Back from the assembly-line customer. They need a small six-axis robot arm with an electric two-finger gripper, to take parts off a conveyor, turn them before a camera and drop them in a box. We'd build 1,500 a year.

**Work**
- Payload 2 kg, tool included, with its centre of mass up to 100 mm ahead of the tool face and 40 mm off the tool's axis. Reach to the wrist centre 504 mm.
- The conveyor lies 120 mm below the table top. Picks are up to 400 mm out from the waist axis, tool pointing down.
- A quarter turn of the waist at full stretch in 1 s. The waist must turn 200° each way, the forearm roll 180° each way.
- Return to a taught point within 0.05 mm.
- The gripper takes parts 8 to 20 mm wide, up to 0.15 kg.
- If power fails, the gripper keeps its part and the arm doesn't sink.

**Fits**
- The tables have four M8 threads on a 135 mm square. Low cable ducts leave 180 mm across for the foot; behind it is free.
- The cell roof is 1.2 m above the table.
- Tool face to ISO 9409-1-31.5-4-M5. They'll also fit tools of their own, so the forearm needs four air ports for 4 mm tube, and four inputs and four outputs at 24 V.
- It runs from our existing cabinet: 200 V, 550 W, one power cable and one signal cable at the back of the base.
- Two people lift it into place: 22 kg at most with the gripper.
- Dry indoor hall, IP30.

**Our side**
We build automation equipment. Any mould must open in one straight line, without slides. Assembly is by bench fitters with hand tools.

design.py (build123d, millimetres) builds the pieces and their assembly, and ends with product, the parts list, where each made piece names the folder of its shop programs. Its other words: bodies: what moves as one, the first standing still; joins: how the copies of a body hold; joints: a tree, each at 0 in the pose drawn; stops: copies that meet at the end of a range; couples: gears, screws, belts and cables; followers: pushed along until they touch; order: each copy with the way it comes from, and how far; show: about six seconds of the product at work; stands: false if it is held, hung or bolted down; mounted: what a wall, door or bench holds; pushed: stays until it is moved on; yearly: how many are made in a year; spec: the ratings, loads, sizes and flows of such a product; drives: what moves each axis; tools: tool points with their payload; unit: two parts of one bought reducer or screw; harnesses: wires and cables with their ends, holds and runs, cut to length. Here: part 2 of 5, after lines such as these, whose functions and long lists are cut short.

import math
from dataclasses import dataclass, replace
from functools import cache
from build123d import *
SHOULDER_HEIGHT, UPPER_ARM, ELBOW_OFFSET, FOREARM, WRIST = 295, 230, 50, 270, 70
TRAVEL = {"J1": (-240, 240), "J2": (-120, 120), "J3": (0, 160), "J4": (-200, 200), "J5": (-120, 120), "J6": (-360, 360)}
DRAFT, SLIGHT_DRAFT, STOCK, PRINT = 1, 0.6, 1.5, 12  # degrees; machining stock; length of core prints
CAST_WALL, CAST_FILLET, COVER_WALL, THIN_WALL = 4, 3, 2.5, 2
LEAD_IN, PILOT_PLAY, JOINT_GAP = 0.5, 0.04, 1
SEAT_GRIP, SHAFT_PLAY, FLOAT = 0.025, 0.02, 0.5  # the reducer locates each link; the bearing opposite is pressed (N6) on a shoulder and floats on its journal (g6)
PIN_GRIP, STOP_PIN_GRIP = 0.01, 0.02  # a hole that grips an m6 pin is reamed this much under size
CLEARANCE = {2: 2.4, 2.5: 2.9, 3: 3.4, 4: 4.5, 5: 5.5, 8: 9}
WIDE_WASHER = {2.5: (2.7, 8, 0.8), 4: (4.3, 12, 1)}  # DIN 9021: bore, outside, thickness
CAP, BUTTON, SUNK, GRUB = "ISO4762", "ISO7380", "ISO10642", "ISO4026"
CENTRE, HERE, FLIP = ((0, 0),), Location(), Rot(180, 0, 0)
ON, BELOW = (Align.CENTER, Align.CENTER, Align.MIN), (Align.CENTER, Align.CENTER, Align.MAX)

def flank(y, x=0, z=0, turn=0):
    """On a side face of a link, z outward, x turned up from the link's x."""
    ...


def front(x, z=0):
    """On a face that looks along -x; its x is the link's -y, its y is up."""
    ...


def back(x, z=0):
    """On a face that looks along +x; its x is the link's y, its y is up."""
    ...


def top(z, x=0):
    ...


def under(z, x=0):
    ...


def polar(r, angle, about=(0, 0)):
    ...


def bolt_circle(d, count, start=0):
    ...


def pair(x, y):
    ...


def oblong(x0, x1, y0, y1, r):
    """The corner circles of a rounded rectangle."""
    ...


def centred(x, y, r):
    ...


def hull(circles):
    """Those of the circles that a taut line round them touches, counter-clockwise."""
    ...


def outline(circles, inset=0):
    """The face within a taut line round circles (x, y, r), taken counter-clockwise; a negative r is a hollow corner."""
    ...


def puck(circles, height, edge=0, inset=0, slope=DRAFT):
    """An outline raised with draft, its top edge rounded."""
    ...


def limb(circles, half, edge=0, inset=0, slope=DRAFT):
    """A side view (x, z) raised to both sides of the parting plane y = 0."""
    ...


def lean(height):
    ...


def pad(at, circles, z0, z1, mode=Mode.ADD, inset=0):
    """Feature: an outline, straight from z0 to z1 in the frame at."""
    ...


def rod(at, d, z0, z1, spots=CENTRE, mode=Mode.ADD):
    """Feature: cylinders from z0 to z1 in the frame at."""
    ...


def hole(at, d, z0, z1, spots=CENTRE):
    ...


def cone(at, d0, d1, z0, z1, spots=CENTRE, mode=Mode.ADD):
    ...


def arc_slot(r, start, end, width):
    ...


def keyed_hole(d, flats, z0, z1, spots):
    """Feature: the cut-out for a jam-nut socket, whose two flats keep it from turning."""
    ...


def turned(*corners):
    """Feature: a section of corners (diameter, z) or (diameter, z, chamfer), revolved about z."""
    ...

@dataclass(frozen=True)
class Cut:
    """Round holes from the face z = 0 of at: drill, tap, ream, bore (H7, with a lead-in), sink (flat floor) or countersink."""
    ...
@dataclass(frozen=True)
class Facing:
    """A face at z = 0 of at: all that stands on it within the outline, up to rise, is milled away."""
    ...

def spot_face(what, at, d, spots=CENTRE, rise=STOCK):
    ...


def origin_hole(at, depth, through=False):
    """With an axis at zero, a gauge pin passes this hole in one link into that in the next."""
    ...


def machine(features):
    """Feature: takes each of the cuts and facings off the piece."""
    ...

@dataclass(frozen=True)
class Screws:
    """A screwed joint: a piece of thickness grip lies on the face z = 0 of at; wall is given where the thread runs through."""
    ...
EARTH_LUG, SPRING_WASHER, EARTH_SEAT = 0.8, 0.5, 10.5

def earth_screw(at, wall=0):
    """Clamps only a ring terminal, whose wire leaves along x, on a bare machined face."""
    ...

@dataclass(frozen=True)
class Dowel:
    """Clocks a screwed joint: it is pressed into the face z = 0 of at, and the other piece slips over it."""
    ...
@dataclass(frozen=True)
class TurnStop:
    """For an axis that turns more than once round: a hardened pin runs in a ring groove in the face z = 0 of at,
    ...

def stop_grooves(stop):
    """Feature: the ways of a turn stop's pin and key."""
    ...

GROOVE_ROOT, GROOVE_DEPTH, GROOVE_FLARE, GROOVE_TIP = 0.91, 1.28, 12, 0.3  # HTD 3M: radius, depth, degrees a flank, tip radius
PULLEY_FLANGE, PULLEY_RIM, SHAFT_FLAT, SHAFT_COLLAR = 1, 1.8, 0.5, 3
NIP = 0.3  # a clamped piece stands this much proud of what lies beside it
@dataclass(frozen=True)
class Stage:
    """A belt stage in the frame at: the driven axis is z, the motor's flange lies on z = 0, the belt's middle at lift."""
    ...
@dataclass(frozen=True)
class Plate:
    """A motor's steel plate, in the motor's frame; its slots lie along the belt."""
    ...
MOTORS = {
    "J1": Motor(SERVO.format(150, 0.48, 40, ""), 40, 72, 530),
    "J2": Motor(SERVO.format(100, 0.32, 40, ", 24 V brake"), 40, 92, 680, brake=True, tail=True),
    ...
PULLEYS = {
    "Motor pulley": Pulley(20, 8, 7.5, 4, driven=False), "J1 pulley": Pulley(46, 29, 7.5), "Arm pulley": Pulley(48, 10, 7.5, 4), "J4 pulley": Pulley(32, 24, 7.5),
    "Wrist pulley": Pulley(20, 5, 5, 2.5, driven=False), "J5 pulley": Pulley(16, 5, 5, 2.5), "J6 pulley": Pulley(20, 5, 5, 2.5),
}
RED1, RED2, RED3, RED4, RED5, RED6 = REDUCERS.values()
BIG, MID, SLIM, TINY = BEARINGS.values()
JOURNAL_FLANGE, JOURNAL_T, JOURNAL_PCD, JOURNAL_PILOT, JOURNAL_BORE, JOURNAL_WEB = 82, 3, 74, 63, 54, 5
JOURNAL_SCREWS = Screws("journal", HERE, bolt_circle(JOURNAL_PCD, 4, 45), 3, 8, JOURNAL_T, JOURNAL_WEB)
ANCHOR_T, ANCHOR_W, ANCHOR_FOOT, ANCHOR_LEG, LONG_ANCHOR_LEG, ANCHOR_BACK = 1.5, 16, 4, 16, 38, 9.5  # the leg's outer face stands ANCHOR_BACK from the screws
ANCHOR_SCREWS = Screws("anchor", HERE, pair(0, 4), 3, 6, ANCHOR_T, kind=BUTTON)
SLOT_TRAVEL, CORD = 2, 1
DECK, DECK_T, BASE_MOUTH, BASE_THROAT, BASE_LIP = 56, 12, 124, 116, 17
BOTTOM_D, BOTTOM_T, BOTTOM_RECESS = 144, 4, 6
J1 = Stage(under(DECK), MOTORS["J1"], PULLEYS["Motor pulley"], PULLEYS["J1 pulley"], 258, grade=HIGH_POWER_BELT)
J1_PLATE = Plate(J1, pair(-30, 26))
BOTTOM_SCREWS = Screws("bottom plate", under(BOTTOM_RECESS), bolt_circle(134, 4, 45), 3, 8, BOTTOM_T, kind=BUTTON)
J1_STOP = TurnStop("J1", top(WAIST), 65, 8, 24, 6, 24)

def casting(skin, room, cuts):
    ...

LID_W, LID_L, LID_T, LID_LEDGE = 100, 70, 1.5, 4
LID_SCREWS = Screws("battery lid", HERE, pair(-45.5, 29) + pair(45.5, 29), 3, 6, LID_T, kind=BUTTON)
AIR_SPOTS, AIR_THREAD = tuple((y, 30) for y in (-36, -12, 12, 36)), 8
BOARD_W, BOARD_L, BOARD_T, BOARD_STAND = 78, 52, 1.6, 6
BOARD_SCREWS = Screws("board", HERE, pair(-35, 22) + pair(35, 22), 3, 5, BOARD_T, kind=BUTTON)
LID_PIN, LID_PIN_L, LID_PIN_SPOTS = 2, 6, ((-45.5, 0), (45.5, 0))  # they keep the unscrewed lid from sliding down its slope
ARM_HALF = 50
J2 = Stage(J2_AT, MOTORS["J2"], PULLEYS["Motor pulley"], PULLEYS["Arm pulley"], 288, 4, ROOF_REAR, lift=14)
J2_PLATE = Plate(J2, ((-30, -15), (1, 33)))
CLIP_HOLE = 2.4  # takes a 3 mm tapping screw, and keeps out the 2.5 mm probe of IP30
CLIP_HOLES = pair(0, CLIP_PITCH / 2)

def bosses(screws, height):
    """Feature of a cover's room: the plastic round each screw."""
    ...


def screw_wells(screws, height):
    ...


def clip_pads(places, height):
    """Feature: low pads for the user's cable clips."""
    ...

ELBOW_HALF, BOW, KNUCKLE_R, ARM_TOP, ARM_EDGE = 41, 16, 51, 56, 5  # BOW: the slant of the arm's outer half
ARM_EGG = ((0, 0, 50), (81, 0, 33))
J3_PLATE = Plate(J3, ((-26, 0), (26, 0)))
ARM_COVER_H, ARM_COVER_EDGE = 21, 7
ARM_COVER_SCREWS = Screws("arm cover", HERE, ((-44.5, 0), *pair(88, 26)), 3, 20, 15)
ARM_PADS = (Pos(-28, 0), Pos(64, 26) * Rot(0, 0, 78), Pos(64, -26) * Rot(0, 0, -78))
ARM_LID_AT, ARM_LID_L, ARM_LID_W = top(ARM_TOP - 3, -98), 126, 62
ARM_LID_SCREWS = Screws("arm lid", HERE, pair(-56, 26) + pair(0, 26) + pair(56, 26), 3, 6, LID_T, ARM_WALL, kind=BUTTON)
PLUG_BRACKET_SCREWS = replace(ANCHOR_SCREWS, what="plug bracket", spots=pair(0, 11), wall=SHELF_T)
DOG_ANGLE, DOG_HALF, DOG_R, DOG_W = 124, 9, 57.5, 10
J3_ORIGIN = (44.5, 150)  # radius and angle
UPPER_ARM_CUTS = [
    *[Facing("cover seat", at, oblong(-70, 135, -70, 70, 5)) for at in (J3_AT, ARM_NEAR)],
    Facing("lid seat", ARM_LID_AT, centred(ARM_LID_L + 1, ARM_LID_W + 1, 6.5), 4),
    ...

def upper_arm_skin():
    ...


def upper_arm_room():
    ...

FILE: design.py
def make_upper_arm():
    return casting(upper_arm_skin(), upper_arm_room(), UPPER_ARM_CUTS)


@cache
def arm_cover_room():
    with BuildPart() as room:
        add(puck(ARM_EGG, ARM_COVER_H - COVER_WALL, ARM_COVER_EDGE - COVER_WALL, COVER_WALL))
        bosses(ARM_COVER_SCREWS, ARM_COVER_H)
    return room.part


def make_upper_arm_cover():
    with BuildPart() as cover:
        add(puck(ARM_EGG, ARM_COVER_H, ARM_COVER_EDGE))
        clip_pads(ARM_PADS, ARM_COVER_H)
        add(arm_cover_room(), mode=Mode.SUBTRACT)
        for at in ARM_PADS:
            hole(at, CLIP_HOLE, ARM_COVER_H - 4, ARM_COVER_H + 1, CLIP_HOLES)
        screw_wells(ARM_COVER_SCREWS, ARM_COVER_H)
    return cover.part


# ---------------------------------------------------------------- elbow and neck
ELBOW_FACE, ELBOW_WALL, NECK_END, NECK_HALF, ELBOW_EDGE = -54, 7, -115, 39, 9
HUB_R, HUB_T, CROWN = 49, 9.5, (-22, 23, 66)  # the round back: centre and radius
ELBOW_VIEW = ((0, 0, HUB_R), CROWN, (-80, ELBOW_OFFSET + NECK_HALF - 12, 12), (-80, ELBOW_OFFSET - NECK_HALF + 12, 12), (-53, ELBOW_OFFSET - NECK_HALF - 3, -3))
SEAM_TILT = 22
ELBOW_PAD, ELBOW_PAD_HALF = oblong(-42, -32, ELBOW_OFFSET + NECK_HALF - 4, ELBOW_OFFSET + NECK_HALF + 1.2, 2), 17  # a low pad on its top
ELBOW_SEAM = Pos(0, 0, HUB_R) * Rot(0, -SEAM_TILT, 0) * back(0)  # the cover's rim: x across, y up the seam, z to the rear
J4_AT = back(ELBOW_FACE - RED4.flange[1], ELBOW_OFFSET)
J4_MOTOR_X = -22
J4 = Stage(front(J4_MOTOR_X, ELBOW_OFFSET), MOTORS["J4"], PULLEYS["Motor pulley"], PULLEYS["J4 pulley"], 195, -88)
J4_AXIS = polar(-J4.centres, J4.toward)  # seen from the motor
J4_POST_Y = 27
J4_PLATE = Plate(J4, tuple((J4_AXIS[0] + y, J4_AXIS[1]) for y in (-J4_POST_Y, J4_POST_Y)))
J4_PLATE_SCREWS = Screws("J4 plate", back(J4_MOTOR_X - J4_PLATE.thick, ELBOW_OFFSET), ((-J4_POST_Y, 0), (J4_POST_Y, 0)), 4, 10, J4_PLATE.thick)
ELBOW_ANCHOR = back(J4_MOTOR_X, ELBOW_OFFSET - 23) * Pos(-1, 0) * Rot(0, 0, -80)
ELBOW_EARTH_BOSS, ELBOW_EARTH_BOSS_L = back(J4_MOTOR_X - 5, ELBOW_OFFSET) * Pos(29, 14), 14
ELBOW_EARTH = earth_screw(ELBOW_EARTH_BOSS * Rot(0, 0, 160))
J3_OUTPUT_SCREWS = RED3.output_screws("J3 flexspline", flank(ARM_HALF), 10, 3.5)
J3_OUTPUT_DOWEL = RED3.output_dowel.through(J3_OUTPUT_SCREWS.grip)
J4_FLANGE_SCREWS = RED4.flange_screws("J4 circular spline", front(ELBOW_FACE, ELBOW_OFFSET), 12, wall=ELBOW_WALL)
NECK_SCREWS = Screws("neck", HERE, pair(-31, 29) + pair(31, 29), 4, 16, 6)
NECK_AT, NECK_L = front(ELBOW_FACE, ELBOW_OFFSET), ELBOW_FACE - NECK_END
ELBOW_COVER_SCREWS = Screws("elbow cover", ELBOW_SEAM, ((-24, 32), (24, 32)), 3, 10, 4)
SEAM_LOW = 10
ELBOW_DOGS = [flank(side * ELBOW_HALF, 0, 0, DOG_ANGLE) for side in (-1, 1)]
NECK_DOWEL = Dowel(Pos(36.5, 19.5))  # keeps the neck's origin hole where it was when J4 was mastered
ELBOW_CUTS = [
    Facing("neck face", NECK_AT, oblong(-60, 60, -60, 60, 5)),
    Cut("J4 pilot", "bore", NECK_AT, RED4.nose[0], ELBOW_WALL, through=True),
    Cut("J3 cup", "sink", flank(ELBOW_HALF), RED3.body + 2, RED3.length - ARM_HALF + ELBOW_HALF),
    Cut("J3 pilot", "bore", flank(ARM_HALF - RED3.length), RED3.spigot[0], J3_OUTPUT_SCREWS.grip, through=True),
    spot_face("J3 screw heads", J3_OUTPUT_SCREWS.at * top(J3_OUTPUT_SCREWS.grip), 52),
    Cut("J3 bearing seat", "bore", flank(-ELBOW_HALF), BIG[1] - SEAT_GRIP, BIG[2]),
    spot_face("J4 plate seat", J4_PLATE_SCREWS.at, 10.5, J4_PLATE_SCREWS.spots),
    spot_face("earth seat", ELBOW_EARTH.at, EARTH_SEAT), ELBOW_EARTH.tapped, NECK_DOWEL.on(NECK_AT).seat,
    J3_OUTPUT_SCREWS.holes_from_the_seat, J4_FLANGE_SCREWS.tapped, NECK_SCREWS.on(NECK_AT).tapped, J4_PLATE_SCREWS.tapped, ELBOW_COVER_SCREWS.tapped,
    J3_OUTPUT_DOWEL.on(flank(ARM_HALF)).seat, RED4.flange_dowel.on(J4_AT).seat, origin_hole(flank(-ELBOW_HALF, *polar(*J3_ORIGIN)), 3),
]


@cache
def elbow_cap(play=0):
    """The space of the elbow's cover: behind the seam and outside the hub."""
    with BuildPart() as space:
        pad(ELBOW_SEAM, oblong(-60, 60, -52, 60, 1), 0, 80)
        for side in (-1, 1):
            hole(flank(side * ELBOW_HALF), 2 * (HUB_R - 3 + play), -HUB_T - play, 20)
        hole(flank(ELBOW_HALF), BIG[1], -2 * ELBOW_HALF, 0)
        with Locations((0, 0, SEAM_LOW + play)):
            Box(200, 200, 100, align=BELOW, mode=Mode.SUBTRACT)
    return space.part


@cache
def elbow_skin():
    with BuildPart() as skin:
        add(limb(ELBOW_VIEW, ELBOW_HALF, ELBOW_EDGE))
        add(limb(oblong(ELBOW_FACE - STOCK - 0.7, 100, -100, 100, 2), ELBOW_HALF + 1), mode=Mode.INTERSECT)
        add(elbow_cap(), mode=Mode.SUBTRACT)
        add(limb(ELBOW_PAD, ELBOW_PAD_HALF, 1))
        for at in ELBOW_DOGS:
            add(at * top(-1, DOG_R) * puck(centred(DOG_W, 2 * DOG_HALF, 1.2), 1 + ARM_HALF - ELBOW_HALF, 0.5, 0, 2))
    return skin.part


@cache
def elbow_room():
    cup_floor = ARM_HALF - RED3.length
    with BuildPart() as room:
        add(limb(ELBOW_VIEW, ELBOW_HALF - CAST_WALL, ELBOW_EDGE - CAST_WALL, CAST_WALL))
        split(bisect_by=Plane(NECK_AT * top(-ELBOW_WALL)), keep=Keep.BOTTOM)
        hole(flank(cup_floor), RED3.body + 2 + 2 * CAST_WALL, -J3_OUTPUT_SCREWS.grip - 1, ELBOW_HALF)
        for side in (-1, 1):
            hole(flank(side * ELBOW_HALF), 2 * (HUB_R - 3), -HUB_T, 0)
        for y, z in J4_PLATE_SCREWS.spots:  # posts for the J4 plate, tied to the side walls
            pad(J4_PLATE_SCREWS.at, ((y, z, 2.5), (1.5 * y, z, 2.5)), -30, -1, Mode.SUBTRACT)
        hole(J4_PLATE_SCREWS.at, 10, -30, 1, J4_PLATE_SCREWS.spots)
        pad(ELBOW_EARTH_BOSS, ((0, 0, 3), (12, 0, 3)), -ELBOW_EARTH_BOSS_L, -1, Mode.SUBTRACT)
        hole(ELBOW_EARTH.at, EARTH_SEAT - 1, -ELBOW_EARTH_BOSS_L, 1)
        for x, y in NECK_SCREWS.spots:  # bosses, tied to the side walls
            pad(NECK_AT, ((x, y, 4.5), (1.3 * x, y, 4.5)), -16, 0, Mode.SUBTRACT)
        for x, y in ELBOW_COVER_SCREWS.spots:
            pad(ELBOW_SEAM, ((x, y, 4), (x, y + 12, 4)), -11, 0, Mode.SUBTRACT)
        rod(flank(cup_floor), RED3.body + 2 - 2 * STOCK, STOCK, ELBOW_HALF - cup_floor + PRINT)
        rod(flank(cup_floor), RED3.spigot[0] - 2 * STOCK, -10, 2)
        rod(flank(-ELBOW_HALF), BIG[1] - 4, -BIG[2] - 4, PRINT)
        rod(NECK_AT, RED4.nose[0] - 2 * STOCK, -ELBOW_WALL - 1, PRINT)
    return room.part


def make_elbow():
    return casting(elbow_skin(), elbow_room(), ELBOW_CUTS)


@cache
def elbow_cover_form(wall=0):
    with BuildPart() as form:
        add(ELBOW_SEAM.inverse() * limb(ELBOW_VIEW, ELBOW_HALF - wall + 0.1, ELBOW_EDGE - wall, wall))
        add(puck(centred(2 * ELBOW_HALF, 200, 3), 60, 0, wall), mode=Mode.INTERSECT)
        if wall:
            bosses(replace(ELBOW_COVER_SCREWS, at=HERE), 30)
    return form.part


def make_elbow_cover():
    with BuildPart() as cover:
        add(elbow_cover_form())
        add(ELBOW_SEAM.inverse() * elbow_cap(0.5), mode=Mode.INTERSECT)
        add(elbow_cover_form(COVER_WALL), mode=Mode.SUBTRACT)
        screw_wells(replace(ELBOW_COVER_SCREWS, at=HERE), 30)
    return cover.part


# The neck holds the J4 reducer: z runs forward from the elbow's face.
NECK_SECTION = oblong(-ELBOW_HALF, ELBOW_HALF, -NECK_HALF, NECK_HALF, ELBOW_EDGE)
NECK_NOSE = MID[2] + 2
J4_STOP = TurnStop("J4", top(NECK_L) * Rot(0, 0, 90), 31, 5, 14, 4, 30)
J4_ORIGIN_Y = 36.5
NECK_CUTS = [
    Facing("rear face", under(0), ((0, 0, 70),)),
    Facing("front face", top(NECK_L), ((0, 0, 70),)),
    Cut("reducer pilot", "bore", under(0), RED4.flange[0], NECK_SCREWS.grip + 1, through=True),
    Cut("bearing seat", "bore", top(NECK_L), MID[1] - SEAT_GRIP, MID[2]),
    *NECK_SCREWS.holes(NECK_L - NECK_SCREWS.grip), NECK_DOWEL.hole(), origin_hole(top(NECK_L, J4_ORIGIN_Y), 5),
]


@cache
def neck_skin():
    with BuildPart() as skin:
        add(top(-STOCK) * puck(NECK_SECTION, NECK_L + 2 * STOCK))
    return skin.part


@cache
def neck_room():
    low = NECK_SCREWS.grip + 1
    with BuildPart() as room:
        add(top(low) * puck(((0, 0, RED4.flange[0] / 2 + 0.2),), 6, 2))
        add(top(low) * puck(((0, 0, RED4.body / 2 + 3),), NECK_L - NECK_NOSE - low, 8))
        rod(HERE, RED4.flange[0] - 2 * STOCK, -PRINT, low + 1)
        rod(HERE, MID[1] - 4, low, NECK_L + PRINT)
    return room.part


def make_neck():
    with BuildPart() as neck:
        add(casting(neck_skin(), neck_room(), NECK_CUTS))
        stop_grooves(J4_STOP)
    return neck.part


# ---------------------------------------------------------------- forearm
FORE_REAR, COLLAR_X, FORE_WALL = NECK_END - JOINT_GAP, -124, 8
NOSE_R, FORE_DEEP, FORE_HALF, FORE_COVER_H, WRIST_HALF, WRIST_R = 34, 36, 32, 15, 24, 27
TINE_IN, THROAT_X = WRIST_HALF + JOINT_GAP, -216
TINE = FORE_HALF - TINE_IN
FORE_VIEW = ((-FOREARM, 0, NOSE_R), (COLLAR_X + 2, -FORE_DEEP + 2, 2), (COLLAR_X + 2, FORE_DEEP - 2, 2))
J5_AT, FORE_NEAR = flank(FORE_HALF, -FOREARM), flank(-FORE_HALF, -FOREARM)
J5 = Stage(J5_AT, MOTORS["J5"], PULLEYS["Wrist pulley"], PULLEYS["J5 pulley"], 207, 11.5, lift=7, width=4)
J6 = Stage(FORE_NEAR, MOTORS["J6"], PULLEYS["Wrist pulley"], PULLEYS["J6 pulley"], 213, 11.5, lift=7, width=4)
J5_PLATE = Plate(J5, ((-20, 0), (20, 0)), 2, 3)
J6_PLATE = replace(J5_PLATE, stage=J6)
J5_PLATE_SCREWS, J6_PLATE_SCREWS = J5_PLATE.screws("J5 plate"), J6_PLATE.screws("J6 plate")
J5_FLANGE_SCREWS = RED5.flange_screws("J5 circular spline", J5_AT, 8, wall=TINE, kind=BUTTON)
J4_SHAFT_X, J4_SHAFT_FLANGE, J4_SPIGOT = ELBOW_FACE - RED4.flange[1] - RED4.length, 4, 2
J4_SHAFT_L = J4_SHAFT_X - FORE_REAR + J4_SPIGOT
J4_OUTPUT_SCREWS = replace(RED4.output_screws("J4 flexspline", HERE, 10, J4_SHAFT_FLANGE), at=HERE)
J4_OUTPUT_DOWEL = RED4.output_dowel.through(J4_SHAFT_FLANGE)
FOREARM_SCREWS = Screws("forearm", HERE, bolt_circle(27, 8), 3, 12, FORE_WALL - J4_SPIGOT)
FOREARM_DOWEL = Dowel(Rot(0, 0, 22.5) * Pos(*FOREARM_SCREWS.spots[0]))
FORE_COVER_L = FOREARM + COLLAR_X - 0.3
FORE_COVER_SCREWS = Screws("forearm cover", HERE, ((-28, 0), *pair(47, 27), *pair(140, 26)), 3, 14, 9)
FORE_CLIP_HOLES = pair(80, 25)
MOTOR_BAY, WIRE_BAY = oblong(58.5, 91.5, -30.5, 30.5, 3), oblong(101, 144, -11.5, 18, 3)  # windows in both sides
FORE_ANCHOR = FORE_NEAR * Pos(125, -15.5) * Rot(0, 0, 90)
FORE_EARTH = earth_screw(FORE_NEAR * Pos(121, 24) * Rot(0, 0, -110), TINE)
HUMP_AT, BELLY_AT = top(FORE_DEEP + 1, -164), under(-FORE_DEEP - 1, -152)
HUMP_HALF = 30
HUMP, BELLY = oblong(-42, 40, -HUMP_HALF, HUMP_HALF, 6), oblong(-24, 24, -HUMP_HALF, HUMP_HALF, 5)
HUMP_SCREWS = Screws("raised cover", HERE, pair(7, 27), 3, 8, 3)
HUMP_EAR_SCREWS = Screws("raised cover ears", HERE, pair(44, 22), 3, 8, 2)
BELLY_SCREWS = Screws("belly cover", HERE, pair(-28, 22), 3, 6, 2)
HUMP_HATCH, BELLY_HATCH = oblong(-15, 33, -21, 21, 5), oblong(-18, 18, -20, 20, 5)
ACCESS_D = 35  # for the driver on the forearm's screws
BUFFER_D, BUFFER_H, BUFFER_STUD, THROAT_BEVEL = 8, 8, 3.5, 5  # the bevels keep the tool flange clear while a buffer gives
NECK_IN_FORE = front(ELBOW_FACE)  # the neck's frame with J4 at zero
J5_ORIGIN = (-24, 16)  # along the tool and across it
# At each end of the travel the wrist's flank meets a buffer with its whole face; their bosses stand beside the access plug
J5_OVERRUN, BUFFER_LEVER, BUFFER_Y, BUFFER_BOSS_R = 1.3, 40, 19.5, 4.5
J5_STOPS = [top(0, -FOREARM) * Rot(0, side * (TRAVEL["J5"][1] + J5_OVERRUN), 0) * Pos(-BUFFER_LEVER, BUFFER_Y) * face * top(lean(BUFFER_Y) - WRIST_R - BUFFER_H) for side, face in ((-1, HERE), (1, FLIP))]
FOREARM_CUTS = [
    *[Facing("cover seat", at, oblong(-60, FOREARM + COLLAR_X, -60, 60, 5), FORE_COVER_H + 1) for at in (J5_AT, FORE_NEAR)],
    Facing("rear face", back(FORE_REAR), ((0, 0, 75),)),
    Facing("raised cover seat", HUMP_AT, oblong(-60, 70, -60, 60, 5)),
    Facing("belly cover seat", BELLY_AT, oblong(-60, 60, -60, 60, 5)),
    Cut("J4 pilot", "bore", back(FORE_REAR), MID[0], J4_SPIGOT),
    Cut("J5 pilot", "bore", J5_AT, RED5.body, TINE, through=True),
    Cut("J5 bearing seat", "bore", FORE_NEAR, SLIM[1] - SEAT_GRIP, SLIM[2]),
    spot_face("J4 screw heads", front(FORE_REAR - FORE_WALL), ACCESS_D - 2),
    FOREARM_DOWEL.on(front(FORE_REAR - J4_SPIGOT)).hole(), RED5.flange_dowel.on(J5_AT).seat, J4_STOP.pin_seat(NECK_IN_FORE),
    origin_hole(back(FORE_REAR) * Pos(-J4_ORIGIN_Y, 0), FORE_WALL, True), origin_hole(FORE_NEAR * Pos(*J5_ORIGIN), TINE, True),
    FOREARM_SCREWS.on(front(FORE_REAR - J4_SPIGOT)).holes_from_the_seat, J5_FLANGE_SCREWS.tapped, J5_PLATE_SCREWS.tapped, J6_PLATE_SCREWS.tapped,
    *[FORE_COVER_SCREWS.on(at, wall=TINE).tapped for at in (J5_AT, FORE_NEAR)],
    HUMP_SCREWS.on(HUMP_AT).tapped, HUMP_EAR_SCREWS.on(HUMP_AT).tapped, BELLY_SCREWS.on(BELLY_AT).tapped, ANCHOR_SCREWS.on(FORE_ANCHOR, wall=TINE).tapped, FORE_EARTH.tapped,
    *[Cut("buffer", "tap", at, 3, BUFFER_STUD + 1) for at in J5_STOPS],
]


def buffer_boss(seat):
    """A wedge in the corner of throat and tine."""
    z = seat.position.Z
    with BuildPart() as boss:
        pad(back(THROAT_X), hull(((BUFFER_Y, z, BUFFER_BOSS_R), (TINE_IN, z, BUFFER_BOSS_R), (TINE_IN, z / 2, BUFFER_BOSS_R))), -BUFFER_H + 1, 1)
        split(bisect_by=Plane(seat), keep=Keep.BOTTOM)
    return boss.part


@cache
def forearm_skin():
    wide = FORE_HALF + FORE_COVER_H
    with BuildPart() as skin:
        loft([back(x) * outline(centred(2 * y, 2 * FORE_DEEP + 4, ELBOW_EDGE)) for x, y in ((COLLAR_X - 2 * STOCK, wide), (COLLAR_X + 3, wide), (FORE_REAR + 2 * STOCK, ELBOW_HALF - 2))], ruled=True)
        add(limb(oblong(COLLAR_X - STOCK, FORE_REAR + STOCK + 0.5, -FORE_DEEP - 1.3, FORE_DEEP + 1.3, 1), wide + 1), mode=Mode.INTERSECT)
        add(limb(FORE_VIEW, FORE_HALF + STOCK, 0, -lean(FORE_HALF)))
        for at, x0, x1 in ((HUMP_AT, -42.5, 42), (BELLY_AT, -33, 30)):
            add(at * limb(oblong(x0, x1, -4, STOCK, 1), HUMP_HALF))
        pad(HERE, oblong(-FOREARM - 60, THROAT_X, -TINE_IN, TINE_IN, 1), -60, 60, Mode.SUBTRACT)
        for side in (-1, 1):
            pad(top(side * (FORE_DEEP - THROAT_BEVEL), THROAT_X) * Rot(0, side * 45, 0), oblong(-10, 0, -TINE_IN, TINE_IN, 1), -8, 8, Mode.SUBTRACT)
        add([buffer_boss(at) for at in J5_STOPS])
    return skin.part


@cache
def forearm_room():
    with BuildPart() as room:
        add(limb(oblong(THROAT_X + CAST_WALL, FORE_REAR - FORE_WALL, -31, 31, CAST_FILLET), TINE_IN, 0, 0, 0))
        hole(front(FORE_REAR - FORE_WALL), ACCESS_D + 2, 0, 1)
        hole(NECK_IN_FORE * J4_STOP.pin_at, J4_STOP.pin + 6, 0, J4_STOP.pin_l + CAST_WALL)
        for at, bore in ((J5_AT, RED5.body), (FORE_NEAR, SLIM[1])):
            pad(at, MOTOR_BAY, -TINE - 1, PRINT)
            pad(at, WIRE_BAY, -TINE - 1, PRINT)
            rod(at, bore - 2 * STOCK, -TINE - 1, PRINT)
        pad(HUMP_AT, HUMP_HATCH, -8, PRINT)
        pad(BELLY_AT, BELLY_HATCH, -8, PRINT)
        rod(back(FORE_REAR), RED4.bore, -FORE_WALL - 1, PRINT)
        rod(front(THROAT_X), ACCESS_D, -CAST_WALL - 1, 1)
    return room.part


def make_forearm():
    return casting(forearm_skin(), forearm_room(), FOREARM_CUTS)


@cache
def forearm_cover_form(wall=0):
    view = ((0, 0, NOSE_R), (FORE_COVER_L + 15, -FORE_DEEP + 10, 10), (FORE_COVER_L + 15, FORE_DEEP - 10, 10))
    with BuildPart() as form:
        add(puck(view, FORE_COVER_H - wall, 8 - wall, wall))
        split(bisect_by=Plane(Pos(FORE_COVER_L - wall, 0) * Rot(0, 90 - DRAFT, 0)), keep=Keep.BOTTOM)
        if wall:
            bosses(FORE_COVER_SCREWS, FORE_COVER_H)
    return form.part


def make_forearm_cover():
    with BuildPart() as cover:
        add(forearm_cover_form())
        cone(top(FORE_COVER_H), 7.5, 6, -0.5, 0.6, FORE_CLIP_HOLES)
        add(forearm_cover_form(THIN_WALL), mode=Mode.SUBTRACT)
        screw_wells(FORE_COVER_SCREWS, FORE_COVER_H)
        hole(HERE, CLIP_HOLE, FORE_COVER_H - 4, FORE_COVER_H + 1, FORE_CLIP_HOLES)
    return cover.part


HUMP_H, HUMP_RAMP, GUARD_HALF, GUARD_H, GUARD_BEVEL = 13, 32, 23, 27, 4
GUARD = oblong(-15, 15, -GUARD_HALF, GUARD_HALF, 4)
RAISED_COVER_CUTS = [Cut("tie holes", "drill", flank(-GUARD_HALF, 0, GUARD_H - 3.5), 1.5, THIN_WALL + 0.5, ((-1.5, 0), (1.5, 0)), True)]
# Each fitting's hexagon is caught between the guard's wall and a rib, and its nut takes a socket wrench from the open underside;
# the hand socket is keyed, and its nut has 9 mm all round for a socket wrench from above.
HAND_AIR_X, HAND_AIR_ROWS, FITTING_HEX, PORT_RIB, PORT_RIB_H = 7.6, (-13.8, -0.5), 10, 1.2, 2.5
HAND_AIR_SPOTS = tuple((x, y) for y in HAND_AIR_ROWS for x in (-HAND_AIR_X, HAND_AIR_X))
HAND_SOCKET_SPOT, HAND_SOCKET_THREAD, HAND_SOCKET_FLATS = (0, 11.4), 10, 9


@cache
def raised_cover_form(wall=0):
    with BuildPart() as form:
        add(puck(HUMP, HUMP_H - wall, 4 - wall, wall, 3))
        split(bisect_by=Plane(Pos(-25, 0, HUMP_H) * Rot(0, -HUMP_RAMP, 0) * top(-wall)), keep=Keep.BOTTOM)
        for x, y in HUMP_SCREWS.spots:  # scallops for the screws
            scallop = puck(((0, 0, 3.8 + wall), (0, -math.copysign(10, y), 4.5 + wall)), HUMP_H)
            add(Pos(x, y, HUMP_H + (0 if wall else HUMP_SCREWS.grip)) * FLIP * scallop, mode=Mode.SUBTRACT)
    return form.part


def raised_cover_moulding():
    with BuildPart() as cover:
        add(raised_cover_form())
        add(top(HUMP_H - 1) * puck(GUARD, GUARD_H - HUMP_H + 1, 1))  # guards the hand's air and signal ports
        split(bisect_by=Plane(Pos(0, GUARD_HALF - GUARD_BEVEL, GUARD_H) * Rot(-45, 0, 0)), keep=Keep.BOTTOM)
        for x, y in HUMP_EAR_SCREWS.spots:
            add(puck(((x - 5, y, 4), (x, y, 3.5)), HUMP_EAR_SCREWS.grip))
        hole(HERE, CLEARANCE[3], 0, HUMP_EAR_SCREWS.grip, HUMP_EAR_SCREWS.spots)
        add(under(GUARD_H) * puck(GUARD, GUARD_H - HUMP_H, 0, THIN_WALL), mode=Mode.SUBTRACT)
        add(raised_cover_form(THIN_WALL), mode=Mode.SUBTRACT)
        hole(HERE, CLEARANCE[3], 0, HUMP_SCREWS.grip, HUMP_SCREWS.spots)
        hole(HERE, AIR_THREAD + 0.4, 0, HUMP_H, HAND_AIR_SPOTS)
        keyed_hole(HAND_SOCKET_THREAD, HAND_SOCKET_FLATS, 0, HUMP_H, (HAND_SOCKET_SPOT,))
        for side in (-1, 1):
            x = side * (HAND_AIR_X - (FITTING_HEX + PORT_RIB) / 2 - 0.1)
            add(top(HUMP_H) * puck(((x, HAND_AIR_ROWS[0] - 3, PORT_RIB / 2), (x, HAND_AIR_ROWS[1] + 2.4, PORT_RIB / 2)), PORT_RIB_H))
    return cover.part


def make_raised_cover():
    with BuildPart() as cover:
        add(raised_cover_moulding())
        machine(RAISED_COVER_CUTS)
    return cover.part


BELLY_H = 7


def belly_cover_room():
    return puck(BELLY, BELLY_H - THIN_WALL, 1, THIN_WALL, 3)


def make_belly_cover():
    with BuildPart() as cover:
        add(puck(BELLY, BELLY_H, 3, 0, 3))
        for x, y in BELLY_SCREWS.spots:
            add(puck(((x, y, 4), (x + 6, y, 4.5)), BELLY_SCREWS.grip))
        add(belly_cover_room(), mode=Mode.SUBTRACT)
        hole(HERE, CLEARANCE[3], 0, BELLY_SCREWS.grip, BELLY_SCREWS.spots)
    return cover.part


# ---------------------------------------------------------------- wrist
WRIST_FACE, CAP_D, FLANGE_T = -45, 52, 11
CAP_L = WRIST - FLANGE_T + WRIST_FACE - 0.5
J6_AT = top(WRIST_FACE)
J5_OUTPUT_SCREWS = RED5.output_screws("J5 flexspline", flank(FORE_HALF), 8, 3)
J5_OUTPUT_DOWEL = RED5.output_dowel.through(J5_OUTPUT_SCREWS.grip)
QUILL_AT, QUILL_SPIGOT, QUILL_IN, QUILL_OUT, QUILL_LIP = flank(-WRIST_HALF), 21, 7, 10, 38  # the cross shaft's cartridge
QUILL_SCREWS = Screws("cartridge", HERE, bolt_circle(27.5, 4, 45), 2.5, 12, 7, QUILL_IN)
J6_FLANGE_SCREWS = RED6.flange_screws("wrist cap", HERE, 16, grip=RED6.flange[1] + 8)
J6_SEAT = under(WRIST_FACE + RED6.flange[1])

BEVEL_MODULE, BEVEL_TEETH, BEVEL_FACE, BEVEL_HUB = 0.8, 20, 3.5, 13
BEVEL_BACK = WRIST_HALF - QUILL_IN
# The mitre gears run in grease between sealed bearings; it is renewed through the nipple, with the vent screw out.
NIPPLE_AT, NIPPLE_THREAD, NIPPLE_L = back(WRIST_R - 0.6, -26) * Pos(-12, 0), 5, 4
GREASE_VENT = Screws("grease vent", NIPPLE_AT * Pos(24, 0), CENTRE, 3, 5, 0, 4.4, BUTTON)
WRIST_CUTS = [
    Facing("reducer face", under(WRIST_FACE + NIP), ((0, 0, 50),)),  # the cap bears on the reducer's flange alone
    Facing("reducer pocket", J6_SEAT, centred(RED6.square + 0.6, RED6.square + 0.6, 4.5), RED6.flange[1]),
    Cut("J6 pilot", "bore", J6_SEAT, RED6.nose[0], RED6.nose[1], through=True),
    Facing("cartridge face", QUILL_AT, ((0, -10, 60),)),
    Cut("cartridge pilot", "bore", QUILL_AT, QUILL_SPIGOT, QUILL_IN, through=True),
    Cut("J5 cup", "sink", flank(WRIST_HALF), RED5.body + 1, RED5.length - FORE_HALF + WRIST_HALF),
    spot_face("J5 screw heads", J5_OUTPUT_SCREWS.at * top(J5_OUTPUT_SCREWS.grip), QUILL_SPIGOT - 0.5),
    Cut("J5 pilot", "ream", J5_OUTPUT_SCREWS.at * top(J5_OUTPUT_SCREWS.grip), RED5.spigot[0], J5_OUTPUT_SCREWS.grip, through=True),
    J5_OUTPUT_SCREWS.holes_from_the_seat, QUILL_SCREWS.on(QUILL_AT).tapped, J6_FLANGE_SCREWS.on(J6_SEAT).tapped,
    Cut("cable clip", "tap", back(WRIST_R), 3, 4, ((-8, -38), (8, -38))),
    J5_OUTPUT_DOWEL.on(flank(FORE_HALF)).seat, RED6.flange_dowel.on(J6_AT).seat,
    origin_hole(QUILL_AT * Rot(0, 0, 90) * Pos(*J5_ORIGIN), 4),
    spot_face("nipple seat", NIPPLE_AT, 9), Cut("grease nipple", "tap", NIPPLE_AT, NIPPLE_THREAD, GREASE_VENT.wall, through=True),
    spot_face("vent seat", GREASE_VENT.at, 7), GREASE_VENT.tapped,
]


@cache
def wrist_skin():
    low = WRIST_FACE - STOCK - 0.5
    with BuildPart() as skin:
        add(limb(((0, 0, WRIST_R), (-WRIST_R + 4, low + 4, 4), (WRIST_R - 4, low + 4, 4)), WRIST_HALF, CAST_FILLET))
        cone(QUILL_AT, QUILL_LIP, QUILL_LIP - 1, 0, STOCK)
    return skin.part


@cache
def wrist_room():
    cup_floor = FORE_HALF - RED5.length
    inner = cup_floor - J5_OUTPUT_SCREWS.grip - 1
    with BuildPart() as room:
        pad(flank(-BEVEL_BACK), ((0, 0, WRIST_R - 5), (-WRIST_R + 9, -29, 4), (WRIST_R - 9, -29, 4)), -BEVEL_BACK - WRIST_HALF + 5, 0)
        hole(flank(inner), 2 * WRIST_R - 8, 0, WRIST_HALF)
        rod(QUILL_AT, QUILL_SPIGOT - 2 * STOCK, -QUILL_IN - 1, PRINT)
        rod(J6_AT, RED6.nose[0] - 2 * STOCK, -PRINT, RED6.nose[1])
        rod(flank(cup_floor), RED5.body + 1 - 2 * STOCK, STOCK, WRIST_HALF - cup_floor + PRINT)
    return room.part


def make_wrist_housing():
    return casting(wrist_skin(), wrist_room(), WRIST_CUTS)


# ---------------------------------------------------------------- sheet pieces
BASE_ANCHOR = under(DECK - J1_PLATE.thick) * Pos(52, -2) * Rot(0, 0, 90)  # under the J1 plate, within the belt's loop
BASE_ANCHOR_SCREWS = ANCHOR_SCREWS.on(BASE_ANCHOR, length=5, wall=J1_PLATE.thick)
BOTTOM_AT = top(BOTTOM_RECESS - BOTTOM_T)
J1_PLATE_CUTS = [BASE_ANCHOR_SCREWS.on(J1.motor_at.inverse()).tapped]
J4_PLATE_CUTS = [ANCHOR_SCREWS.on(J4.motor_at.inverse() * ELBOW_ANCHOR, wall=J4_PLATE.thick).tapped]
STANDOFF_D = 4.2


def make_bottom_plate():
    with BuildPart() as plate:
        rod(HERE, BOTTOM_D, 0, BOTTOM_T)
        hole(HERE, CLEARANCE[3], 0, BOTTOM_T, BOTTOM_SCREWS.spots)
    return plate.part


def make_battery_lid():
    with BuildPart() as lid:
        pad(HERE, centred(LID_W, LID_L, 4), 0, LID_T)
        hole(HERE, CLEARANCE[3], 0, LID_T, LID_SCREWS.spots)
        hole(HERE, STANDOFF_D, 0, LID_T, BOARD_SCREWS.spots)
        hole(HERE, LID_PIN + 0.3, 0, LID_T, LID_PIN_SPOTS)
    return lid.part


def make_upper_arm_lid():
    with BuildPart() as lid:
        pad(HERE, centred(ARM_LID_L, ARM_LID_W, 6), 0, LID_T)
        hole(HERE, CLEARANCE[3], 0, LID_T, ARM_LID_SCREWS.spots)
    return lid.part


def motor_plate(plate, rim=None):
    stage, motor = plate.stage, plate.stage.motor
    ears = tuple((x, y, plate.screw + 1.5) for x, y in plate.slots)
    with BuildPart() as piece:
        pad(HERE, rim or hull(centred(motor.square + 0.4, motor.square + 0.4, 3) + ears), 0, plate.thick)
        hole(HERE, motor.pilot + 0.2, 0, plate.thick)
        hole(HERE, CLEARANCE[motor.screw], 0, plate.thick, plate.motor_screws.spots)
        with BuildSketch():
            with Locations(*plate.slots):
                SlotCenterToCenter(SLOT_TRAVEL, CLEARANCE[plate.screw], rotation=stage.toward - stage.turn)
        extrude(amount=plate.thick, mode=Mode.SUBTRACT)
    return piece.part


def make_j1_motor_plate():
    with BuildPart() as piece:
        add(motor_plate(J1_PLATE))
        machine(J1_PLATE_CUTS)
    return piece.part


def make_j2_motor_plate():
    return motor_plate(J2_PLATE)


def make_j3_motor_plate():
    return motor_plate(J3_PLATE)


def make_j4_motor_plate():
    half, (left, right) = J4.motor.square / 2, J4_PLATE.slots
    with BuildPart() as piece:
        add(motor_plate(J4_PLATE, ((half - 3, 3 - half, 3), (half + 4, 40, -4), (*right, 6), (*left, 6), (-half - 4, 40, -4), (3 - half, 3 - half, 3))))
        hole(HERE, RED4.bore + 5, 0, J4_PLATE.thick, (J4_AXIS,))
        machine(J4_PLATE_CUTS)
    return piece.part


def make_wrist_motor_plate():
    return motor_plate(J5_PLATE)


ANCHOR_EYE = (9, 6.5, 6.5)  # the slot for a cable tie: length, width, distance from the leg's end


def angle_bracket(leg, width, screws, foot=ANCHOR_FOOT):
    """Its leg ends at z = leg."""
    t, up = screws.grip, leg > 0
    near, far = (0, t) if up else (t, 0)
    with BuildPart() as piece:
        with BuildSketch(Plane.XZ) as section:
            Polygon((-foot, near), (ANCHOR_BACK, near), (ANCHOR_BACK, leg), (ANCHOR_BACK - t, leg), (ANCHOR_BACK - t, far), (-foot, far), align=None)
            fillet(section.vertices().sort_by_distance((ANCHOR_BACK, near, 0))[0], 2 * t)
            fillet(section.vertices().sort_by_distance((ANCHOR_BACK - t, far, 0))[0], t)
        extrude(amount=width / 2, both=True)
        hole(HERE, CLEARANCE[screws.d], 0, t, screws.spots)
    return piece.part


def anchor(leg):
    """A bracket that the harness is tied to."""
    with BuildPart() as piece:
        add(angle_bracket(leg, ANCHOR_W, ANCHOR_SCREWS))
        with BuildSketch(Plane(back(ANCHOR_BACK, leg - math.copysign(ANCHOR_EYE[2], leg)))):
            SlotOverall(*ANCHOR_EYE[:2])
        extrude(amount=-ANCHOR_T, mode=Mode.SUBTRACT)
    return piece.part


# The harness parts before the elbow, under the upper arm's lid: three latched plug pairs and four hose unions snap into one bracket
PLUG_BRACKET_W, PLUG_BRACKET_H, PANEL = 40, 39, back(ANCHOR_BACK)
PLUG_ROW, UNION_ROW, UNION_PITCH, UNION_D, UNION_L = 26, 9.5, 9.5, 6.5, 20
PLUG_PAIRS = {"phases": ("Micro-Fit 2x6", -12, (7.3, 19.3)), "controls": ("DF11 2x6", 1, (5.4, 14.4)), "feedback": ("DF11 2x9", 13, (5.4, 20.4))}  # housing, place, cut-out
UNION_SPOTS = tuple(((k - 1.5) * UNION_PITCH, UNION_ROW) for k in range(4))
UNION_HOLE, PLUG_CORNER = UNION_D + 0.3, 0.3


def make_plug_bracket():
    with BuildPart() as bracket:
        add(angle_bracket(PLUG_BRACKET_H, PLUG_BRACKET_W, PLUG_BRACKET_SCREWS))
        for _, x, size in PLUG_PAIRS.values():
            pad(PANEL * Pos(x, PLUG_ROW), centred(*size, PLUG_CORNER), -ANCHOR_T, 0, Mode.SUBTRACT)
        hole(PANEL, UNION_HOLE, -ANCHOR_T, 0, UNION_SPOTS)
    return bracket.part


# The gripper's lead is tied twice to a bracket on the far side of the wrist cap: one loop takes J4 and J5, another J6
LEAD_BRACKET_W, LEAD_BRACKET_H, LEAD_BRACKET_FOOT, LEAD_BRACKET_T = 8, 41, 10, 2
LEAD_BRACKET_SCREWS = Screws("lead bracket", HERE, ((-6.2, 0), (-0.2, 0)), 3, 6, LEAD_BRACKET_T, 8.5, BUTTON)
LEAD_FLAG, LEAD_TIES, LEAD_ROW = oblong(-LEAD_BRACKET_W / 2, 21, 28, LEAD_BRACKET_H, 2), (16, 1), 37.5
LEAD_SLOTS = [oblong(x - 2, x + 2, 31.5, 34, 1) for x in LEAD_TIES]


def make_lead_bracket():
    with BuildPart() as bracket:
        add(angle_bracket(LEAD_BRACKET_H, LEAD_BRACKET_W, LEAD_BRACKET_SCREWS, LEAD_BRACKET_FOOT))
        pad(PANEL, LEAD_FLAG, -LEAD_BRACKET_T, 0)
        for slot in LEAD_SLOTS:
            pad(PANEL, slot, -LEAD_BRACKET_T, 0, Mode.SUBTRACT)
    return bracket.part


def make_cable_bracket():
    return anchor(ANCHOR_LEG)


def make_long_cable_bracket():
    return anchor(-LONG_ANCHOR_LEG)


def stop_key(stop):
    with BuildPart() as key:
        with BuildSketch(Plane.XZ.rotated((0, 0, -stop.key / 2))):
            with Locations((stop.r, stop.deep)):
                Rectangle(stop.pin, 2 * stop.deep)
        revolve(axis=Axis.Z, revolution_arc=stop.key)
        fillet(key.edges().filter_by(Axis.Z), 0.8)
    return key.part


def stop_cushion(stop):
    with BuildPart() as cushion:
        with BuildSketch():
            arc_slot(stop.r, -stop.cushion / 2, stop.cushion / 2, stop.way)
        extrude(amount=stop.deep)
    return cushion.part


def make_stop_key():
    return stop_key(J1_STOP)


def make_j4_stop_key():
    return stop_key(J4_STOP)


def make_j1_cushion():
    return stop_cushion(J1_STOP)


def make_j4_cushion():
    return stop_cushion(J4_STOP)


def make_battery_board():
    with BuildPart() as board:
        pad(HERE, centred(BOARD_W, BOARD_L, 2), 0, BOARD_T)
        hole(HERE, 3.2, 0, BOARD_T, BOARD_SCREWS.spots)
    return board.part


# ---------------------------------------------------------------- pulleys, shafts and sleeves
def set_screw(bore, z, d, length):
    return Screws("set screw", back(bore / 2 - SHAFT_FLAT, z), CENTRE, d, length, length, kind=GRUB)


def set_screw_cuts(bore, outside, z, d):
    return [Cut("set screw", "tap", back(outside, z), d, outside - bore / 2 + 0.6, through=True)]


# The hollow shafts take no end screw: J1's pulley is piloted and screwed on the shaft's end face, J4's has a hub with two set screws on flats.
J1_PULLEY_PILOT, J4_HUB_L, J4_FLATS = 2, 7, (HERE, Rot(0, 0, 90))
J1_PULLEY_SCREWS = Screws("J1 pulley", under(J1.large.width - J1_PULLEY_PILOT), bolt_circle(34, 4, 45), 2.5, 12, J1.large.width + PULLEY_FLANGE - J1_PULLEY_PILOT, kind=BUTTON)
J4_PULLEY_SCREWS = [set_screw(J4.large.bore, -J4_HUB_L / 2, 3, 4).on(side) for side in J4_FLATS]
J1_PULLEY_CUTS = [J1_PULLEY_SCREWS.holes_from_the_seat]
J4_PULLEY_CUTS = [replace(cut, at=side * cut.at) for side in J4_FLATS for cut in set_screw_cuts(J4.large.bore, J4.large.r + PULLEY_RIM, -J4_HUB_L / 2, 3)]


def pulley_blank(p):
    low, rim = -J4_HUB_L if p is J4.large else -PULLEY_FLANGE, 2 * (p.r + PULLEY_RIM)
    if p is J4.large:
        inside = [(p.bore, p.width, 0.3), (p.bore, low, 0.3)]
    elif p is J1.large:
        inside = [(RED1.shaft[0], p.width, 0.3), (RED1.shaft[0], p.width - J1_PULLEY_PILOT), (p.bore, p.width - J1_PULLEY_PILOT), (p.bore, low)]
    else:
        well, pilot = WIDE_WASHER[p.screw][1] + 0.5, p.bore - 2 * SHAFT_FLAT
        floor = (p.seat * top(p.web)).position.Z
        upper, lower = (pilot, well) if p.driven else (well, pilot)
        inside = [(upper, p.width), (upper, floor), (lower, floor), (lower, low)]
    return lathe_piece([(rim, low), (rim, 0), (2 * p.r, 0), (2 * p.r, p.width), *inside])


def pulley_teeth(p):
    centre = p.r - GROOVE_DEPTH + GROOVE_ROOT
    groove = outline(((centre, 0, GROOVE_ROOT), (centre + 1, 0, GROOVE_ROOT + math.sin(math.radians(GROOVE_FLARE)))))
    with BuildSketch() as teeth:
        Circle(p.r)
        with PolarLocations(0, p.teeth):
            add(groove, mode=Mode.SUBTRACT)
        fillet([v for v in teeth.vertices() if math.hypot(v.X, v.Y) > p.r - 0.01], GROOVE_TIP)
    return teeth.face()


def d_bore(d):
    with BuildSketch() as section:
        Circle(d / 2)
        split(bisect_by=Plane.YZ.offset(d / 2 - SHAFT_FLAT), keep=Keep.BOTTOM)
    return section.face()


def pulley(p, cuts=()):
    grooves, bore = outline(((0, 0, p.r + 1),)).cut(pulley_teeth(p)), d_bore(p.bore)
    with BuildPart() as wheel:
        add(pulley_blank(p))
        extrude(grooves, p.width, dir=(0, 0, 1), mode=Mode.SUBTRACT)
        if p.screw:
            extrude(bore, p.width, both=True, mode=Mode.SUBTRACT)
        machine(cuts)
    return wheel.part


def make_motor_pulley():
    return pulley(J1.small)


def make_j1_pulley():
    return pulley(J1.large, J1_PULLEY_CUTS)


def make_arm_pulley():
    return pulley(J2.large)


def make_j4_pulley():
    return pulley(J4.large, J4_PULLEY_CUTS)


def make_j5_pulley():
    return pulley(J5.large)


def make_j6_pulley():
    return pulley(J6.large)


def make_wrist_pulley():
    return pulley(J6.small)


def lathe_piece(section, cuts=()):
    with BuildPart() as piece:
        turned(*section)
        machine(cuts)
    return piece.part


JOURNAL_CUTS = JOURNAL_SCREWS.holes()


def make_journal():
    """Carries the ball bearing opposite the J2 or J3 reducer; the harness passes through it."""
    step, end = FLOAT - JOURNAL_WEB - JOINT_GAP, -JOURNAL_WEB - JOINT_GAP - BIG[2]
    pilot = JOURNAL_PILOT - PILOT_PLAY
    return lathe_piece([(JOURNAL_BORE, end, 1), (BIG[0] - SHAFT_PLAY, end, LEAD_IN), (BIG[0] - SHAFT_PLAY, step), (pilot, step), (pilot, 0), (JOURNAL_FLANGE, 0), (JOURNAL_FLANGE, JOURNAL_T, LEAD_IN), (JOURNAL_BORE, JOURNAL_T, 2.5)], JOURNAL_CUTS)


SLEEVE_WALL, SLEEVE_PLAY, J4_SLEEVE_FLANGE = {RED1: 2, RED4: 1}, {RED1: 1, RED4: 0.4}, 1.2  # J1's is placed by its screws, J4's by a recess
J1_SLEEVE_AT, J4_SLEEVE_AT = top(RED1.flange[1] + RED1.nose[1]), under(-RED4.length - RED4.spigot[1])
J1_SLEEVE_SCREWS = Screws("J1 sleeve", HERE, bolt_circle(44, 3), 3, 5, 1.6, kind=BUTTON)
SLEEVE_THREAD = J1_SLEEVE_SCREWS.on(J1_SLEEVE_AT, wall=4).tapped
J1_SLEEVE_L, J4_SLEEVE_L = 76, 62
J4_SLEEVE_FLOAT = 0.15  # the recess is this much deeper than the flange, so that the J4 shaft seats steel on steel


def sleeve_taper(length):
    return 2 * length * math.tan(math.radians(SLIGHT_DRAFT))


def sleeve_bore(reducer, length):
    bore = reducer.bore - SLEEVE_PLAY[reducer] - 2 * SLEEVE_WALL[reducer]
    return lathe_piece([(0, 0), (bore + 2, 0), (bore - sleeve_taper(1), 1), (bore - sleeve_taper(length), length), (0, length)])


def sleeve_lip(reducer):
    return 0.8 * SLEEVE_WALL[reducer]


def sleeve(reducer, length, flange, thick, spots=()):
    """Keeps the harness off the wave generator's fast hollow shaft; both mouths are eased."""
    d = reducer.bore - SLEEVE_PLAY[reducer]
    with BuildPart() as tube:
        turned((0, 0), (flange, 0), (flange, thick), (d - sleeve_taper(thick), thick), (d - sleeve_taper(length), length), (0, length))
        add(sleeve_bore(reducer, length), mode=Mode.SUBTRACT)
        fillet(tube.edges().group_by(Axis.Z)[-1].sort_by(SortBy.RADIUS)[0], sleeve_lip(reducer))
        if spots:
            hole(HERE, CLEARANCE[3], 0, thick, spots)
    return tube.part


def make_j1_sleeve():
    return sleeve(RED1, J1_SLEEVE_L, 52, J1_SLEEVE_SCREWS.grip, J1_SLEEVE_SCREWS.spots)


def make_j4_sleeve():
    """The gate lies on a flat of the flange, so that its stub clears the recess."""
    flange = RED4.spigot[0] - 0.2
    with BuildPart() as tube:
        add(sleeve(RED4, J4_SLEEVE_L, flange, J4_SLEEVE_FLANGE))
        flat(flange, 0, J4_SLEEVE_FLANGE, Rot(0, 0, 180))
    return tube.part


J4_SHAFT_CUTS = [*J4_OUTPUT_SCREWS.holes(), FOREARM_SCREWS.on(top(J4_SHAFT_L)).tapped, FOREARM_DOWEL.on(top(J4_SHAFT_L)).seat,
                 J4_OUTPUT_DOWEL.on(front(J4_SHAFT_X, ELBOW_OFFSET).inverse() * J4_AT).seat_from_behind]


def make_j4_shaft():
    recess, flange, seat = RED4.spigot[1] + J4_SLEEVE_FLANGE + J4_SLEEVE_FLOAT, RED4.output[0], J4_SHAFT_X - NECK_END - MID[2] - FLOAT
    return lathe_piece([(RED4.bore, recess), (RED4.spigot[0], recess), (RED4.spigot[0], 0, LEAD_IN), (flange, 0, LEAD_IN), (flange, J4_SHAFT_FLANGE), (MID[0] + 2, J4_SHAFT_FLANGE), (MID[0] + 2, seat), (MID[0] - SHAFT_PLAY, seat), (MID[0] - SHAFT_PLAY, J4_SHAFT_L, LEAD_IN), (RED4.bore, J4_SHAFT_L, LEAD_IN)], J4_SHAFT_CUTS)


TINY_GRIP = 0.006
CARTRIDGE_CUTS = QUILL_SCREWS.holes(QUILL_OUT - QUILL_SCREWS.grip)


def make_cartridge():
    """Holds the J6 cross shaft, and is the wrist's journal on the side without the reducer."""
    seat, width, spigot = TINY[1] - TINY_GRIP, TINY[2], QUILL_SPIGOT - PILOT_PLAY
    lip = JOINT_GAP + TINE + FLOAT
    outside = [(spigot, -QUILL_IN, LEAD_IN), (spigot, 0), (MID[0] - SHAFT_PLAY, 0, LEAD_IN), (MID[0] - SHAFT_PLAY, lip), (QUILL_LIP, lip), (QUILL_LIP, QUILL_OUT, LEAD_IN)]
    inside = [(seat, QUILL_OUT, 0.3), (seat, QUILL_OUT - width), (seat - 2, QUILL_OUT - width), (seat - 2, width - QUILL_IN), (seat, width - QUILL_IN), (seat, -QUILL_IN, 0.3)]
    return lathe_piece(outside + inside, CARTRIDGE_CUTS)


CROSS_SEAT = FORE_HALF - WRIST_HALF + J6.lift - J6.large.width / 2
CROSS_ENDS, CROSS_END_D = (-QUILL_IN - 10, CROSS_SEAT + J6.large.web - NIP), TINY[0] - PILOT_PLAY
CROSS_FLATS = [Facing("flat", back(d / 2 - SHAFT_FLAT, z), centred(30, span, 1), 2 * SHAFT_FLAT) for d, z, span in zip((TINY[0], CROSS_END_D), CROSS_ENDS, (17.5, 9))]
CROSS_THREAD = J6.large.end_screw.on(top(CROSS_SEAT)).tapped


def cross_shaft_blank():
    d, (z0, z1), low, high = TINY[0], CROSS_ENDS, TINY[2] - QUILL_IN, QUILL_OUT - TINY[2]
    return lathe_piece([(0, z0), (d, z0, 0.3), (d, low), (d + 2, low), (d + 2, high), (d, high), (d, QUILL_OUT), (CROSS_END_D, CROSS_SEAT), (CROSS_END_D, z1, 0.3), (0, z1)])


def make_cross_shaft():
    with BuildPart() as shaft:
        add(cross_shaft_blank())
        machine([*CROSS_FLATS, CROSS_THREAD])
    return shaft.part


BEVEL_R = BEVEL_MODULE * BEVEL_TEETH / 2
SPACER, SPACER_L = (5.1, 7), CROSS_SEAT - QUILL_OUT  # gear and pulley bear on the inner rings through shim and spacer, which holds the cross shaft both ways
BEVEL_SHIM = 0.5  # behind each gear; picked to set its mounting distance
BEVEL_RIM, BEVEL_END = BEVEL_R + 3, BEVEL_BACK - BEVEL_SHIM
BEVEL_SCREW = set_screw(TINY[0], (BEVEL_RIM + BEVEL_END) / 2, 3, 4)
BEVEL_GEAR_CUTS = set_screw_cuts(TINY[0], BEVEL_HUB / 2, BEVEL_SCREW.at.position.Z, BEVEL_SCREW.d)
TOOTH_FLANK = ((-1.25, 0.93), (0, 0.75), (1, 0.32))  # height and half thickness in modules, 20 degree involute with backlash
BEVEL_TIP = BEVEL_R + BEVEL_MODULE / math.sqrt(2)
BEVEL_TOE = round((2 * BEVEL_R - BEVEL_TIP) * (1 - BEVEL_FACE / BEVEL_R / math.sqrt(2)), 1)


def bevel_teeth(z):
    """The section of a mitre gear's teeth at z from the apex."""
    def point(tooth, side, height, half):
        rise = height * BEVEL_MODULE / math.sqrt(2)
        angle = 360 * tooth / BEVEL_TEETH + side * math.degrees(half * BEVEL_MODULE / (BEVEL_R + rise))
        return Vector(*polar(z * (BEVEL_R + rise) / (BEVEL_R - rise), angle), z)

    edges = []
    for k in range(BEVEL_TEETH):
        up, down = [point(k, -1, *f) for f in TOOTH_FLANK], [point(k, 1, *f) for f in TOOTH_FLANK[::-1]]
        edges += [Edge.make_three_point_arc(*up), Edge.make_line(up[-1], down[0]), Edge.make_three_point_arc(*down), Edge.make_line(down[-1], point(k + 1, -1, *TOOTH_FLANK[0]))]
    return Face(Wire(edges))


@cache
def bevel_compact(bore=TINY[0]):
    with BuildPart() as gear:
        loft([bevel_teeth(BEVEL_TOE), bevel_teeth(BEVEL_RIM)], ruled=True)
        cone(HERE, 2 * (BEVEL_TIP - lean(BEVEL_R)), 2 * (BEVEL_TIP + lean(BEVEL_END - BEVEL_R)), 0, BEVEL_END, mode=Mode.INTERSECT)
        cone(HERE, BEVEL_HUB, BEVEL_HUB - 2 * lean(BEVEL_END - BEVEL_RIM), BEVEL_RIM, BEVEL_END)
        hole(HERE, bore, 0, BEVEL_END)
    return gear.part


def make_bevel_gear():
    with BuildPart() as gear:
        add(bevel_compact())
        machine(BEVEL_GEAR_CUTS)
    return gear.part


CAP_NECK, CAP_NECK_L = 2 * TINE_IN - 1, 3  # the cap's back passes between the tines while a buffer gives
CAP_GRIP = J6_FLANGE_SCREWS.grip - RED6.flange[1]
J6_ORIGIN_R = 22.5
LEAD_BRACKET_AT = flank(-CAP_NECK / 2, 0, CAP_L - 5, 180)
WRIST_CAP_CUTS = [*replace(J6_FLANGE_SCREWS, grip=CAP_GRIP).holes(CAP_L - CAP_GRIP), origin_hole(top(CAP_L, J6_ORIGIN_R), 4),
                  RED6.flange_dowel.on(under(RED6.flange[1])).hole_from_behind(CAP_L),
                  Facing("bracket seat", LEAD_BRACKET_AT, ((0, 0, CAP_D / 2),)), LEAD_BRACKET_SCREWS.on(LEAD_BRACKET_AT).tapped]


def cap_blank():
    """Its bore is piloted on the J6 reducer."""
    return lathe_piece([(RED6.body, 0, 0.3), (CAP_NECK, 0), (CAP_NECK, CAP_NECK_L), (CAP_D, CAP_NECK_L + 1.5), (CAP_D, CAP_L, LEAD_IN), (RED6.body, CAP_L)])


def make_wrist_cap():
    with BuildPart() as cap:
        add(cap_blank())
        machine(WRIST_CAP_CUTS)
    return cap.part


# The tool face is ISO 9409-1-31.5-4-M5: pilot 40 h8, recess 20 H7, dowel hole 5 H7.
TOOL_PCD, TOOL_PILOT, TOOL_RECESS, TOOL_STEP, DOWEL, DOWEL_DEPTH, DOWEL_L = 31.5, 40, 20, 6, 5, 7, 20
FLANGE_PIN, FLANGE_PIN_R = 3, 8  # carries the torque of J6 into the flange
FLANGE_PIN_HOLE = Cut("pin hole", "ream", under(-RED6.length, FLANGE_PIN_R), FLANGE_PIN, FLANGE_PIN)
TOOL = under(-WRIST)
DOWEL_SPOT = ((TOOL_PCD / 2, 0),)
FLANGE_BACK = RED6.length - WRIST_FACE - WRIST
J6_OUTPUT_SCREWS = replace(RED6.output_screws("tool flange", HERE, 8, -TOOL_STEP - FLANGE_BACK, kind=SUNK), at=top(FLANGE_BACK))
ADAPTER_SCREWS = Screws("adapter", HERE, bolt_circle(TOOL_PCD, 4, 45), 5, 12, 5, FLANGE_T)
TOOL_FLANGE_CUTS = [*J6_OUTPUT_SCREWS.holes(), ADAPTER_SCREWS.tapped, Cut("dowel hole", "ream", HERE, DOWEL, DOWEL_DEPTH, DOWEL_SPOT),
                    Cut("pin hole", "ream", top(-TOOL_STEP, FLANGE_PIN_R), FLANGE_PIN - PIN_GRIP, J6_OUTPUT_SCREWS.grip, through=True),
                    origin_hole(top(-TOOL_STEP, J6_ORIGIN_R), FLANGE_T - TOOL_STEP, True)]


def make_tool_flange():
    seat = RED6.output[0]
    return lathe_piece([(0, FLANGE_BACK), (seat, FLANGE_BACK), (seat, -FLANGE_T, 0.3), (CAP_D, -FLANGE_T, LEAD_IN), (CAP_D, -TOOL_STEP, LEAD_IN), (TOOL_PILOT, -TOOL_STEP), (TOOL_PILOT, 0, LEAD_IN), (TOOL_RECESS, 0, LEAD_IN), (TOOL_RECESS, -TOOL_STEP), (0, -TOOL_STEP)], TOOL_FLANGE_CUTS)


# ---------------------------------------------------------------- gripper: z runs from the tool face to the fingertips
ADAPTER_D, ADAPTER_T, STEM_PILOT, STEM_SPIGOT = 60, 14, 16, 2
STEM_D, STEM_L, STEM_FLANGE, STEM_T = 24, 30, 52, 4
